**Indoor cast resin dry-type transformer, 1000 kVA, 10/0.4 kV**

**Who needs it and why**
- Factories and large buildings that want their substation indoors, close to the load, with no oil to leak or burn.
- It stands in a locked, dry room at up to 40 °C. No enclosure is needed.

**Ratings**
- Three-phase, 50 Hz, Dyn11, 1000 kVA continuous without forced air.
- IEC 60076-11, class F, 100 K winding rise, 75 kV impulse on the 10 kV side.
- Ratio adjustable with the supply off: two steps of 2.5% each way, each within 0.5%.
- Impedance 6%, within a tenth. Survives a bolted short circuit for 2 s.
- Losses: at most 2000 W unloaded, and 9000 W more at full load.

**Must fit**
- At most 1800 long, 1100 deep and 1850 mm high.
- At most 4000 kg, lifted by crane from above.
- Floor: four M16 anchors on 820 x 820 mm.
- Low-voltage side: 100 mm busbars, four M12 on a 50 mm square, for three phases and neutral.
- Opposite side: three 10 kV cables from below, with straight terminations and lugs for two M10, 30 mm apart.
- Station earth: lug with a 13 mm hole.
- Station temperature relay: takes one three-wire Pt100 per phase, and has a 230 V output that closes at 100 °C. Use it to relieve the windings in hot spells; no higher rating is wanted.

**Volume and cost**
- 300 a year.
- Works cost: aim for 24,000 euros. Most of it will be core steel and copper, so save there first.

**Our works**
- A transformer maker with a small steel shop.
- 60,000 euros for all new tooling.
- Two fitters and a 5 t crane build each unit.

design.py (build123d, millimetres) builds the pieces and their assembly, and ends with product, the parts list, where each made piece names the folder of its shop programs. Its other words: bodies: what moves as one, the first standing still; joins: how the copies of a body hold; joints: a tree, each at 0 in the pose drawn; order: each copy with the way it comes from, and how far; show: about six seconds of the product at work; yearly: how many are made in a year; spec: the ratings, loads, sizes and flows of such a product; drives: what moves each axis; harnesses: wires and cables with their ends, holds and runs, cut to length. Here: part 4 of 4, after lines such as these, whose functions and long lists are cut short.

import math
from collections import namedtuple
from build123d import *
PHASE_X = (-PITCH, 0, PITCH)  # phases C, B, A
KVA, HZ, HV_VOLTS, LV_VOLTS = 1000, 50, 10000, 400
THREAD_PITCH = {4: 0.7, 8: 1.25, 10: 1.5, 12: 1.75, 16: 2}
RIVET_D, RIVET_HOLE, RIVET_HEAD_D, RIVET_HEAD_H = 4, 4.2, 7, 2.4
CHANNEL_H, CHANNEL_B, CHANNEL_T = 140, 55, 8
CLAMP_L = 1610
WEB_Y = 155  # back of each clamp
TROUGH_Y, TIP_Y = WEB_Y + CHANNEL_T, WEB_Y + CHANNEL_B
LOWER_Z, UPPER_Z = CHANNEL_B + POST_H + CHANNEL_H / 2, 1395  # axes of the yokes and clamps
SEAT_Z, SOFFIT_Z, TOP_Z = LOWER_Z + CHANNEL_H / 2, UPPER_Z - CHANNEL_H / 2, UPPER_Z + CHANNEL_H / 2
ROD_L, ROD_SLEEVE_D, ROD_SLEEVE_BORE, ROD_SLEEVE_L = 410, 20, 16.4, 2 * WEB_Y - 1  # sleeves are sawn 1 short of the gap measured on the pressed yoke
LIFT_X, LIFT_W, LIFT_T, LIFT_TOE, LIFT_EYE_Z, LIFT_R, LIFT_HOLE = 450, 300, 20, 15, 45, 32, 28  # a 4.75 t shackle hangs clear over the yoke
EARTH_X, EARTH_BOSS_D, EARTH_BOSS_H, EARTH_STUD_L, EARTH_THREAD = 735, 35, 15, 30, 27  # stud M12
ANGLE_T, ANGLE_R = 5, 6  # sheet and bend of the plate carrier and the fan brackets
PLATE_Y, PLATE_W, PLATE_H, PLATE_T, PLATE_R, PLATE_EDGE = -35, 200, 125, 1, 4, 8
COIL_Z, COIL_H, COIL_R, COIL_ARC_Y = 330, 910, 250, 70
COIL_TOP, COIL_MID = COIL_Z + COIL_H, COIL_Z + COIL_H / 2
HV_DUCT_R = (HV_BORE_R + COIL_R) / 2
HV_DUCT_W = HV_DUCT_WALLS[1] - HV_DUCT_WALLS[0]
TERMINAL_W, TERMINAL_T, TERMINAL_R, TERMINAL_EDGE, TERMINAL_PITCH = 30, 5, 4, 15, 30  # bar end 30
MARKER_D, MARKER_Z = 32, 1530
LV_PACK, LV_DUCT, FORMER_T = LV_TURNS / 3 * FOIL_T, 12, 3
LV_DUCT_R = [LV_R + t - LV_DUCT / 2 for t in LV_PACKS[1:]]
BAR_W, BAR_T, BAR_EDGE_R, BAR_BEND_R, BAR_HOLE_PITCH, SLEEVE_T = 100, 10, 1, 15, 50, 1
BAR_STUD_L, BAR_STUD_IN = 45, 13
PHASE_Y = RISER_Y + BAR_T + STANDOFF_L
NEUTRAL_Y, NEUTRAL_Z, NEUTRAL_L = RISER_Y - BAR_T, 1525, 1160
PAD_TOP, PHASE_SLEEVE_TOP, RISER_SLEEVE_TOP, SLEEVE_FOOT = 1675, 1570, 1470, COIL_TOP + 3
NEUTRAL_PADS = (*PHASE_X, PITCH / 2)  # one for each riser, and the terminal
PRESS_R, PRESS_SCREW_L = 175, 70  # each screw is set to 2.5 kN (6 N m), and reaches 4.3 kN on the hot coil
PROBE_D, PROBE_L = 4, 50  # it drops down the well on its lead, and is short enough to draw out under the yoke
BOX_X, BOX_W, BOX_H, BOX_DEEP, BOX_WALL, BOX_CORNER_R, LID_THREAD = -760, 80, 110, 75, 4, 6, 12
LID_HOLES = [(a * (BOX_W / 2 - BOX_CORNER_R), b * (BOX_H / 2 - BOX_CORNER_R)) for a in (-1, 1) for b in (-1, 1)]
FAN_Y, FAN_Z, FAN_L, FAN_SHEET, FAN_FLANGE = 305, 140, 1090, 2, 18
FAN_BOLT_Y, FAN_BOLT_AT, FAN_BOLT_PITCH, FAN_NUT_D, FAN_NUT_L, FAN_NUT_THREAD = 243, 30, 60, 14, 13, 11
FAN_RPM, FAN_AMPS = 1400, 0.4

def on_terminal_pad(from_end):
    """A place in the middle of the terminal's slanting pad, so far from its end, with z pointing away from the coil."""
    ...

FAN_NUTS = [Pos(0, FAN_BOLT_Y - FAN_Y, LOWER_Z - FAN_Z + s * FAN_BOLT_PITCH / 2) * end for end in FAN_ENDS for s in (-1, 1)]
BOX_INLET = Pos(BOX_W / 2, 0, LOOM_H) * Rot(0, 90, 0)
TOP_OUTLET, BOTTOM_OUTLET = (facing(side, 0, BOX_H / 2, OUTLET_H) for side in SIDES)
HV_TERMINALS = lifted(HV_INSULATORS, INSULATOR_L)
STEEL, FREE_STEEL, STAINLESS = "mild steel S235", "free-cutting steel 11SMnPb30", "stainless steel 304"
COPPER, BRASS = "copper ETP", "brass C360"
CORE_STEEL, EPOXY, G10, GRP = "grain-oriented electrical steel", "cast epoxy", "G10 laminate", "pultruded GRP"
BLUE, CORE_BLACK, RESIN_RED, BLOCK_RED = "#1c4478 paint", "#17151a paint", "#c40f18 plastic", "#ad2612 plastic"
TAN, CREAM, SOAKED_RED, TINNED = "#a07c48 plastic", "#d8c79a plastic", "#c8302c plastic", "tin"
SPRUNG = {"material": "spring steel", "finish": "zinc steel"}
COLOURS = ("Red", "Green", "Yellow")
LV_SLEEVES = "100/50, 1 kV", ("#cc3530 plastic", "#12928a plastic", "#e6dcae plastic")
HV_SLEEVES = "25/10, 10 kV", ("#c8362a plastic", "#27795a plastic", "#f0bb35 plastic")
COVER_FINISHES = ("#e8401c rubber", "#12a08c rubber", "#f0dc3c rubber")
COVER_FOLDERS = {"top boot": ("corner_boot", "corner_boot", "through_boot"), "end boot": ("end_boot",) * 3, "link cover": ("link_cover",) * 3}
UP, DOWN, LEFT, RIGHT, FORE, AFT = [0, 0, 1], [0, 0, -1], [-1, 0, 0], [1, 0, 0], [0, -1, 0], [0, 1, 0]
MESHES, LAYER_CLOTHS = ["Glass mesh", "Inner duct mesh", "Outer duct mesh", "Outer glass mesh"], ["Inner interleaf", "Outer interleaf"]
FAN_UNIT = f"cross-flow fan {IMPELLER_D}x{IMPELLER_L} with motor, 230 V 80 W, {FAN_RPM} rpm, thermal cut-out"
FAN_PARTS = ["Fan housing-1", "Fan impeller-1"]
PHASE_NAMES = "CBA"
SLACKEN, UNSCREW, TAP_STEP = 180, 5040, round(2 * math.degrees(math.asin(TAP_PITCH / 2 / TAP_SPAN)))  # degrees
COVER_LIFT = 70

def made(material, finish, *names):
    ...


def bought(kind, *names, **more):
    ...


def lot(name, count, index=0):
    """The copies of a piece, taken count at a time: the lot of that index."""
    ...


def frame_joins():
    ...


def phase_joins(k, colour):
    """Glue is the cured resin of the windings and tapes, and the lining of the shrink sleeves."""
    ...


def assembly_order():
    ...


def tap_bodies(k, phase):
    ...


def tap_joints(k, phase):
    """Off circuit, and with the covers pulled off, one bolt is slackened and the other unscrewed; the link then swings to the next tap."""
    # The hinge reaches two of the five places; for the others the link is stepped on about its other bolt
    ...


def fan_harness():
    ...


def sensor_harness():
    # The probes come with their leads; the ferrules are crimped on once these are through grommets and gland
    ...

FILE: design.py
def tapped(place, d, pitch, depth):
    return {"male": False, "d": d, "pitch": pitch, "from": list(place.position), "to": list((place * Pos(0, 0, -depth)).position)}


def box_threads(outlet):
    return [tapped(BOX_INLET, 12, 1.5, BOX_WALL), tapped(outlet, 16, 1.5, BOX_WALL),
            *[tapped(Pos(x, y, BOX_DEEP), 4, 0.7, LID_THREAD) for x, y in LID_HOLES]]


def lug_seat(terminal):
    """The point between the holes on the outer face of that terminal's pad, and the way in which the face looks."""
    face = Plane(terminal * on_terminal_pad(TERMINAL_EDGE + TERMINAL_PITCH / 2)).offset(TERMINAL_T / 2)
    return list(face.origin), list(face.z_dir)


def on_all_phases(joint, value, seconds):
    return {"move": {f"{joint} {phase}": value for phase in PHASE_NAMES}, "seconds": seconds}


def lift_covers(lift):
    """Those of the links, and of the taps that they swing to."""
    return {"move": {f"{joint} {phase}": lift for joint in ("link cover", "cap 2") for phase in PHASE_NAMES}, "seconds": 0.4}


product = {
    "name": "Cast resin dry-type transformer, 1000 kVA, 10/0.4 kV",
    "yearly": 300,
    "pieces": {
        **made(STEEL, BLUE, "Foot", "Post", "Post rib", "Lower front clamp", "Lower rear clamp", "Upper front clamp", "Upper rear clamp",
               "Band lug", "Band earthing lug", "Lifting lug", "Insulator bracket", "Cable bridge", "Tie pin", "Clamp pin"),
        **made(STEEL, "zinc steel", "Plate carrier", "Fan bracket"),
        **made(STEEL, "#d8c79a paint", "Tie plate"),
        **made(FREE_STEEL, "zinc steel", "Pressure plate"),
        **made(STAINLESS, STAINLESS, "Yoke band", "Band stud", "Earth boss", "Rating plate"),
        **made(CORE_STEEL, CORE_BLACK, "Lower yoke", "Upper yoke", "Outer limb", "Centre limb"),
        **made(G10, TAN, "Foot liner", "Tie liner", "Clamp liner", "Band liner", "Band bush", "Limb packer"),
        **made("GPO-3 laminate", "#a9a59c plastic", "Yoke bearer"),
        **made("filament-wound GRP", "black plastic", "Rod sleeve"),
        **made(GRP, CREAM, "Duct stick", "Limb wedge", "Sensor well", "Well plug"),
        **made("insulation winding", CREAM, "Limb bandage", "LV former", "LV wrap", *LAYER_CLOTHS),
        **made("insulation winding", SOAKED_RED, *MESHES),
        **made("insulation winding", RESIN_RED, "Inner end seal", "Middle end seal", "Outer end seal"),
        **made("insulation winding", "#dcdad2 plastic", "Barrier"),
        **made("copper winding", "copper", "LV winding", "Upper HV winding", "Lower HV winding"),
        **made(EPOXY, RESIN_RED, "HV casting"),
        **made(EPOXY, BLOCK_RED, "Bottom block", "Top block", "HV insulator", "LV standoff"),
        **made("silicone", "#9c2412 rubber", "Block pad"),
        **{f"{colour} {name}": {"folder": folder, "material": "silicone HTV", "finish": finish}
           for name, folders in COVER_FOLDERS.items() for colour, folder, finish in zip(COLOURS, folders, COVER_FINISHES)},
        # Of phase bars and risers only the pads are tinned
        **made(COPPER, TINNED, "Phase bar", "Neutral riser", "Neutral bar", "Earth strap", "HV terminal", "HV lead",
               "Short delta link", "Long delta link", "Tap link"),
        **made(BRASS, "brass", "Terminal insert", "LV insulator insert", "HV insulator insert"),
        **{f"{colour} {name} sleeve": {"bought": f"adhesive-lined heat-shrink busbar sleeve {size}", "material": "rubber EPDM", "finish": finish}
           for name, (size, finishes) in (("phase", LV_SLEEVES), ("riser", LV_SLEEVES), ("lead", HV_SLEEVES), ("link", HV_SLEEVES))
           for colour, finish in zip(COLOURS, finishes)},
        **bought("self-adhesive polyester warning triangle, 150 C", "Warning sign", material="PET", finish="#f0cf7a plastic", grams=3),
        **bought(f"self-adhesive polyester phase marker {MARKER_D}, 150 C", "Phase marker", material="PET", finish="#f2e8d8 plastic"),
        **bought("die-cast terminal box 80x110x75", "Terminal box", material="aluminium A380", finish="light grey paint", grams=400,
                 threads=box_threads(TOP_OUTLET)),
        **bought("die-cast terminal box 80x110x75, bottom entry", "Supply box", material="aluminium A380", finish="light grey paint", grams=400,
                 threads=box_threads(BOTTOM_OUTLET)),
        **bought("lid of the terminal box 80x110", "Terminal box lid", material="aluminium A380", finish="light grey paint", grams=95),
        **bought("screw terminal strip, 9-way, 2.5 mm2, 300 V", "Terminal strip", material="PA6 V0", finish="white plastic", grams=45),
        **bought("screw terminal strip, 3-way, 2.5 mm2, 300 V", "Supply strip", material="PA6 V0", finish="white plastic", grams=16),
        **bought(FAN_UNIT, "Fan housing", material="aluminium 6063-T6", finish="aluminium", grams=5500,
                 threads=[tapped(place, 8, THREAD_PITCH[8], FAN_NUT_THREAD) for place in FAN_NUTS]),
        **bought(FAN_UNIT, "Fan impeller", material="aluminium 5052-H32", finish="aluminium", grams=1500),
        **bought(f"Pt100 temperature sensor {PROBE_D}x{PROBE_L}, three-wire, class B", "Pt100 probe", material=STAINLESS, finish=STAINLESS, grams=4),
        **bought("gripping grommet for cable 2.5 to 4, hole 13, plate 8", "Grommet", material="silicone", finish="black rubber"),
        **bought("silicone push-in plug for M10, head 24", "Tap cap", material="silicone", finish="#d8301c rubber"),
        **bought("GLAND M12", "Inlet gland", "Supply gland"),
        **bought("GLAND M16", "Outlet gland"),
        **bought("spring pin ISO 8752 10x24", "Block pin", material="spring steel", finish="blackened steel"),
        **bought(f"ROD M16x{ROD_L}", "Clamp rod"),
        **bought("ISO4017 M16x20", "Tie bolt"),
        **bought("ISO4017 M12x40", "Neutral bolt"),
        **bought("ISO4017 M12x30", "Foot bolt"),
        **bought("ISO4017 M12x20", "Bond bolt"),
        **bought("ISO4017 M10x30", "Lead bolt"),
        **bought("ISO4017 M10x25", "Riser bolt", "Insulator bolt", "Link bolt"),
        **bought("ISO4017 M10x20", "Standoff bolt", "Tap bolt"),
        **bought("ISO4017 M8x14", "Carrier bolt", "Fan bolt"),
        **bought("ISO4017 M8x12", "Strap bolt"),
        **bought(f"ISO4026 M12x{PRESS_SCREW_L}", "Pressing screw", finish="zinc steel"),
        **bought(f"ISO4026 M10x{BAR_STUD_L}", "Bar stud", finish="zinc steel"),
        **bought("ISO7045 M4x16", "Strip screw"),  # they go in with locking varnish
        **bought("ISO7045 M4x12", "Lid screw", "Earth screw"),
        **bought(f"RIVET {RIVET_D}x{PLATE_T + ANGLE_T}", "Plate rivet"),
        **bought("ISO4032 M16", "Rod nut", "Rod lock nut", "Band nut"),
        **bought("ISO4035 M16", "Band lock nut"),
        **bought("ISO4032 M12", "Lock nut", "Neutral nut", "Earth nut"),
        **bought("ISO4032 M10", "Bar nut"),
        **bought("ISO7089 M16", "Rod washer", "Band washer"),
        **bought("ISO7089 M12", "Lock washer", "Neutral washer", "Earth flat washer"),
        **bought("ISO7089 M8", "Strap washer"),
        **bought("serrated lock washer DIN 6798 A M16", "Tie washer", "Rod earthing washer", **SPRUNG),
        **bought("serrated lock washer DIN 6798 A M12", "Foot washer", "Bond washer", **SPRUNG),
        **bought("serrated lock washer DIN 6798 A M8", "Fan washer", "Carrier washer", "Strap lock washer", **SPRUNG),
        **bought("serrated lock washer DIN 6798 A M4", "Earth lock washer", "Lid washer", **SPRUNG),
        **bought("conical washer DIN 6796 M12", "Neutral conical washer", "Earth washer", **SPRUNG),
        **bought("conical washer DIN 6796 M10", "Bracket washer", "Riser washer", "Bar washer", "Terminal washer", "Tap washer", **SPRUNG),
    },
    "bodies": {"frame": [], "impeller": FAN_PARTS[1:],
               **{name: copies for k, phase in enumerate(PHASE_NAMES) for name, copies in tap_bodies(k, phase).items()}},
    "joins": frame_joins() + [join for k, colour in enumerate(COLOURS) for join in phase_joins(k, colour)],
    # Pressing screws and yoke nuts are set once by torque and locked; they are drawn as set, without joints
    "joints": [{"name": "fan", "type": "hinge", "on": "frame", "moves": "impeller", "at": [0, FAN_Y, FAN_Z], "axis": RIGHT},
               *[joint for k, phase in enumerate(PHASE_NAMES) for joint in tap_joints(k, phase)]],
    "drives": [{"joint": "fan", "by": FAN_PARTS, "rated": 0.25, "peak": 0.35, "speed": FAN_RPM * 360 / 60, "brake": False}],  # 37 W at the shaft
    "order": assembly_order(),
    "show": [lift_covers(COVER_LIFT), on_all_phases("pivot bolt", SLACKEN, 0.3), on_all_phases("tap bolt", UNSCREW, 0.8), on_all_phases("tap link", TAP_STEP, 0.8),
             on_all_phases("tap link", 0, 0.8), on_all_phases("tap bolt", 0, 0.8), on_all_phases("pivot bolt", 0, 0.3), lift_covers(0),
             {"move": {"fan": 720}, "seconds": 2, "steady": True}],
    # Supply: 10 kV, 57.7 A from the station's switchgear to the three HV terminals. Load: 400 V, 1443 A from the phase and neutral bars.
    # It has no fuse or guard of its own: it needs the station's protection on both sides, and a locked room.
    # Earth: from the stud on the lower rear clamp through the feet to the lower front clamp, through the rear tie plates to the upper rear clamp,
    # and through the rods to the upper front one, each joint bolted on serrated washers; one strap goes to the core, and one screw to each box.
    # Sensors: a three-wire Pt100 in each LV coil, fed with 1 mA by the station's temperature relay through the terminal box.
    # Fan: 230 V, 0.4 A from that relay's fused fan contact, which closes at 100 C, through the supply box and the motor's own cable.
    # The 1000 kVA hold with the fan at rest; blowing from one side, it allows no higher load, and the sensors read the unblown part of each coil.
    "harnesses": [sensor_harness(), fan_harness()],
    "spec": {
        "volts": HV_VOLTS, "amps": 57.7, "hz": HZ, "ka": 24, "bil_kv": 75, "watts_lost": 9900, "cooling": "AN/AF", "ip": "IP00",
        "grams": 3000000,
        # 61 kA peak on the free length of a phase bar; half the weight, as when two opposite lugs carry all, on a sling that leans in by 30 degrees
        "loads": [{"on": "Phase bar-2", "newtons": 600, "way": RIGHT, "at": [0, -PHASE_Y, NEUTRAL_Z]},
                  {"on": "Lifting lug-2", "newtons": 20000, "way": [-0.47, 0.17, 0.87], "at": [LIFT_X, -WEB_Y - CHANNEL_T / 2, TOP_Z + LIFT_EYE_Z + LIFT_HOLE / 2]}],
        # Cooling air rises by itself through the ducts of the castings and of the LV coils
        "flows": [{"of": "air", "bar": 0, "in": [x, y, COIL_Z + 20], "out": [x, y, COIL_TOP - 20], "bore": bore}
                  for x, y, bore in ((HV_DUCT_R, 0, HV_DUCT_W - 2), (LV_DUCT_R[0], 0, LV_DUCT - 2))],
        "size": [CLAMP_L, None, PAD_TOP],
        "mates": [*[[copy, "bar end 100", [x, -PHASE_Y - BAR_T / 2, PAD_TOP - BAR_W / 2], FORE] for copy, x in zip(lot("Phase bar", 3), PHASE_X)],
                  ["Neutral bar-1", f"holes {BAR_HOLE_PITCH}", [NEUTRAL_PADS[-1], -NEUTRAL_Y - BAR_T / 2, NEUTRAL_Z], FORE],
                  *[[copy, "bar end 30", *lug_seat(place)] for copy, place in zip(lot("HV terminal", 3), HV_TERMINALS)],
                  ["Earth boss-1", "stud M12", [EARTH_X, TROUGH_Y + EARTH_BOSS_H, LOWER_Z], AFT]],
    },
}
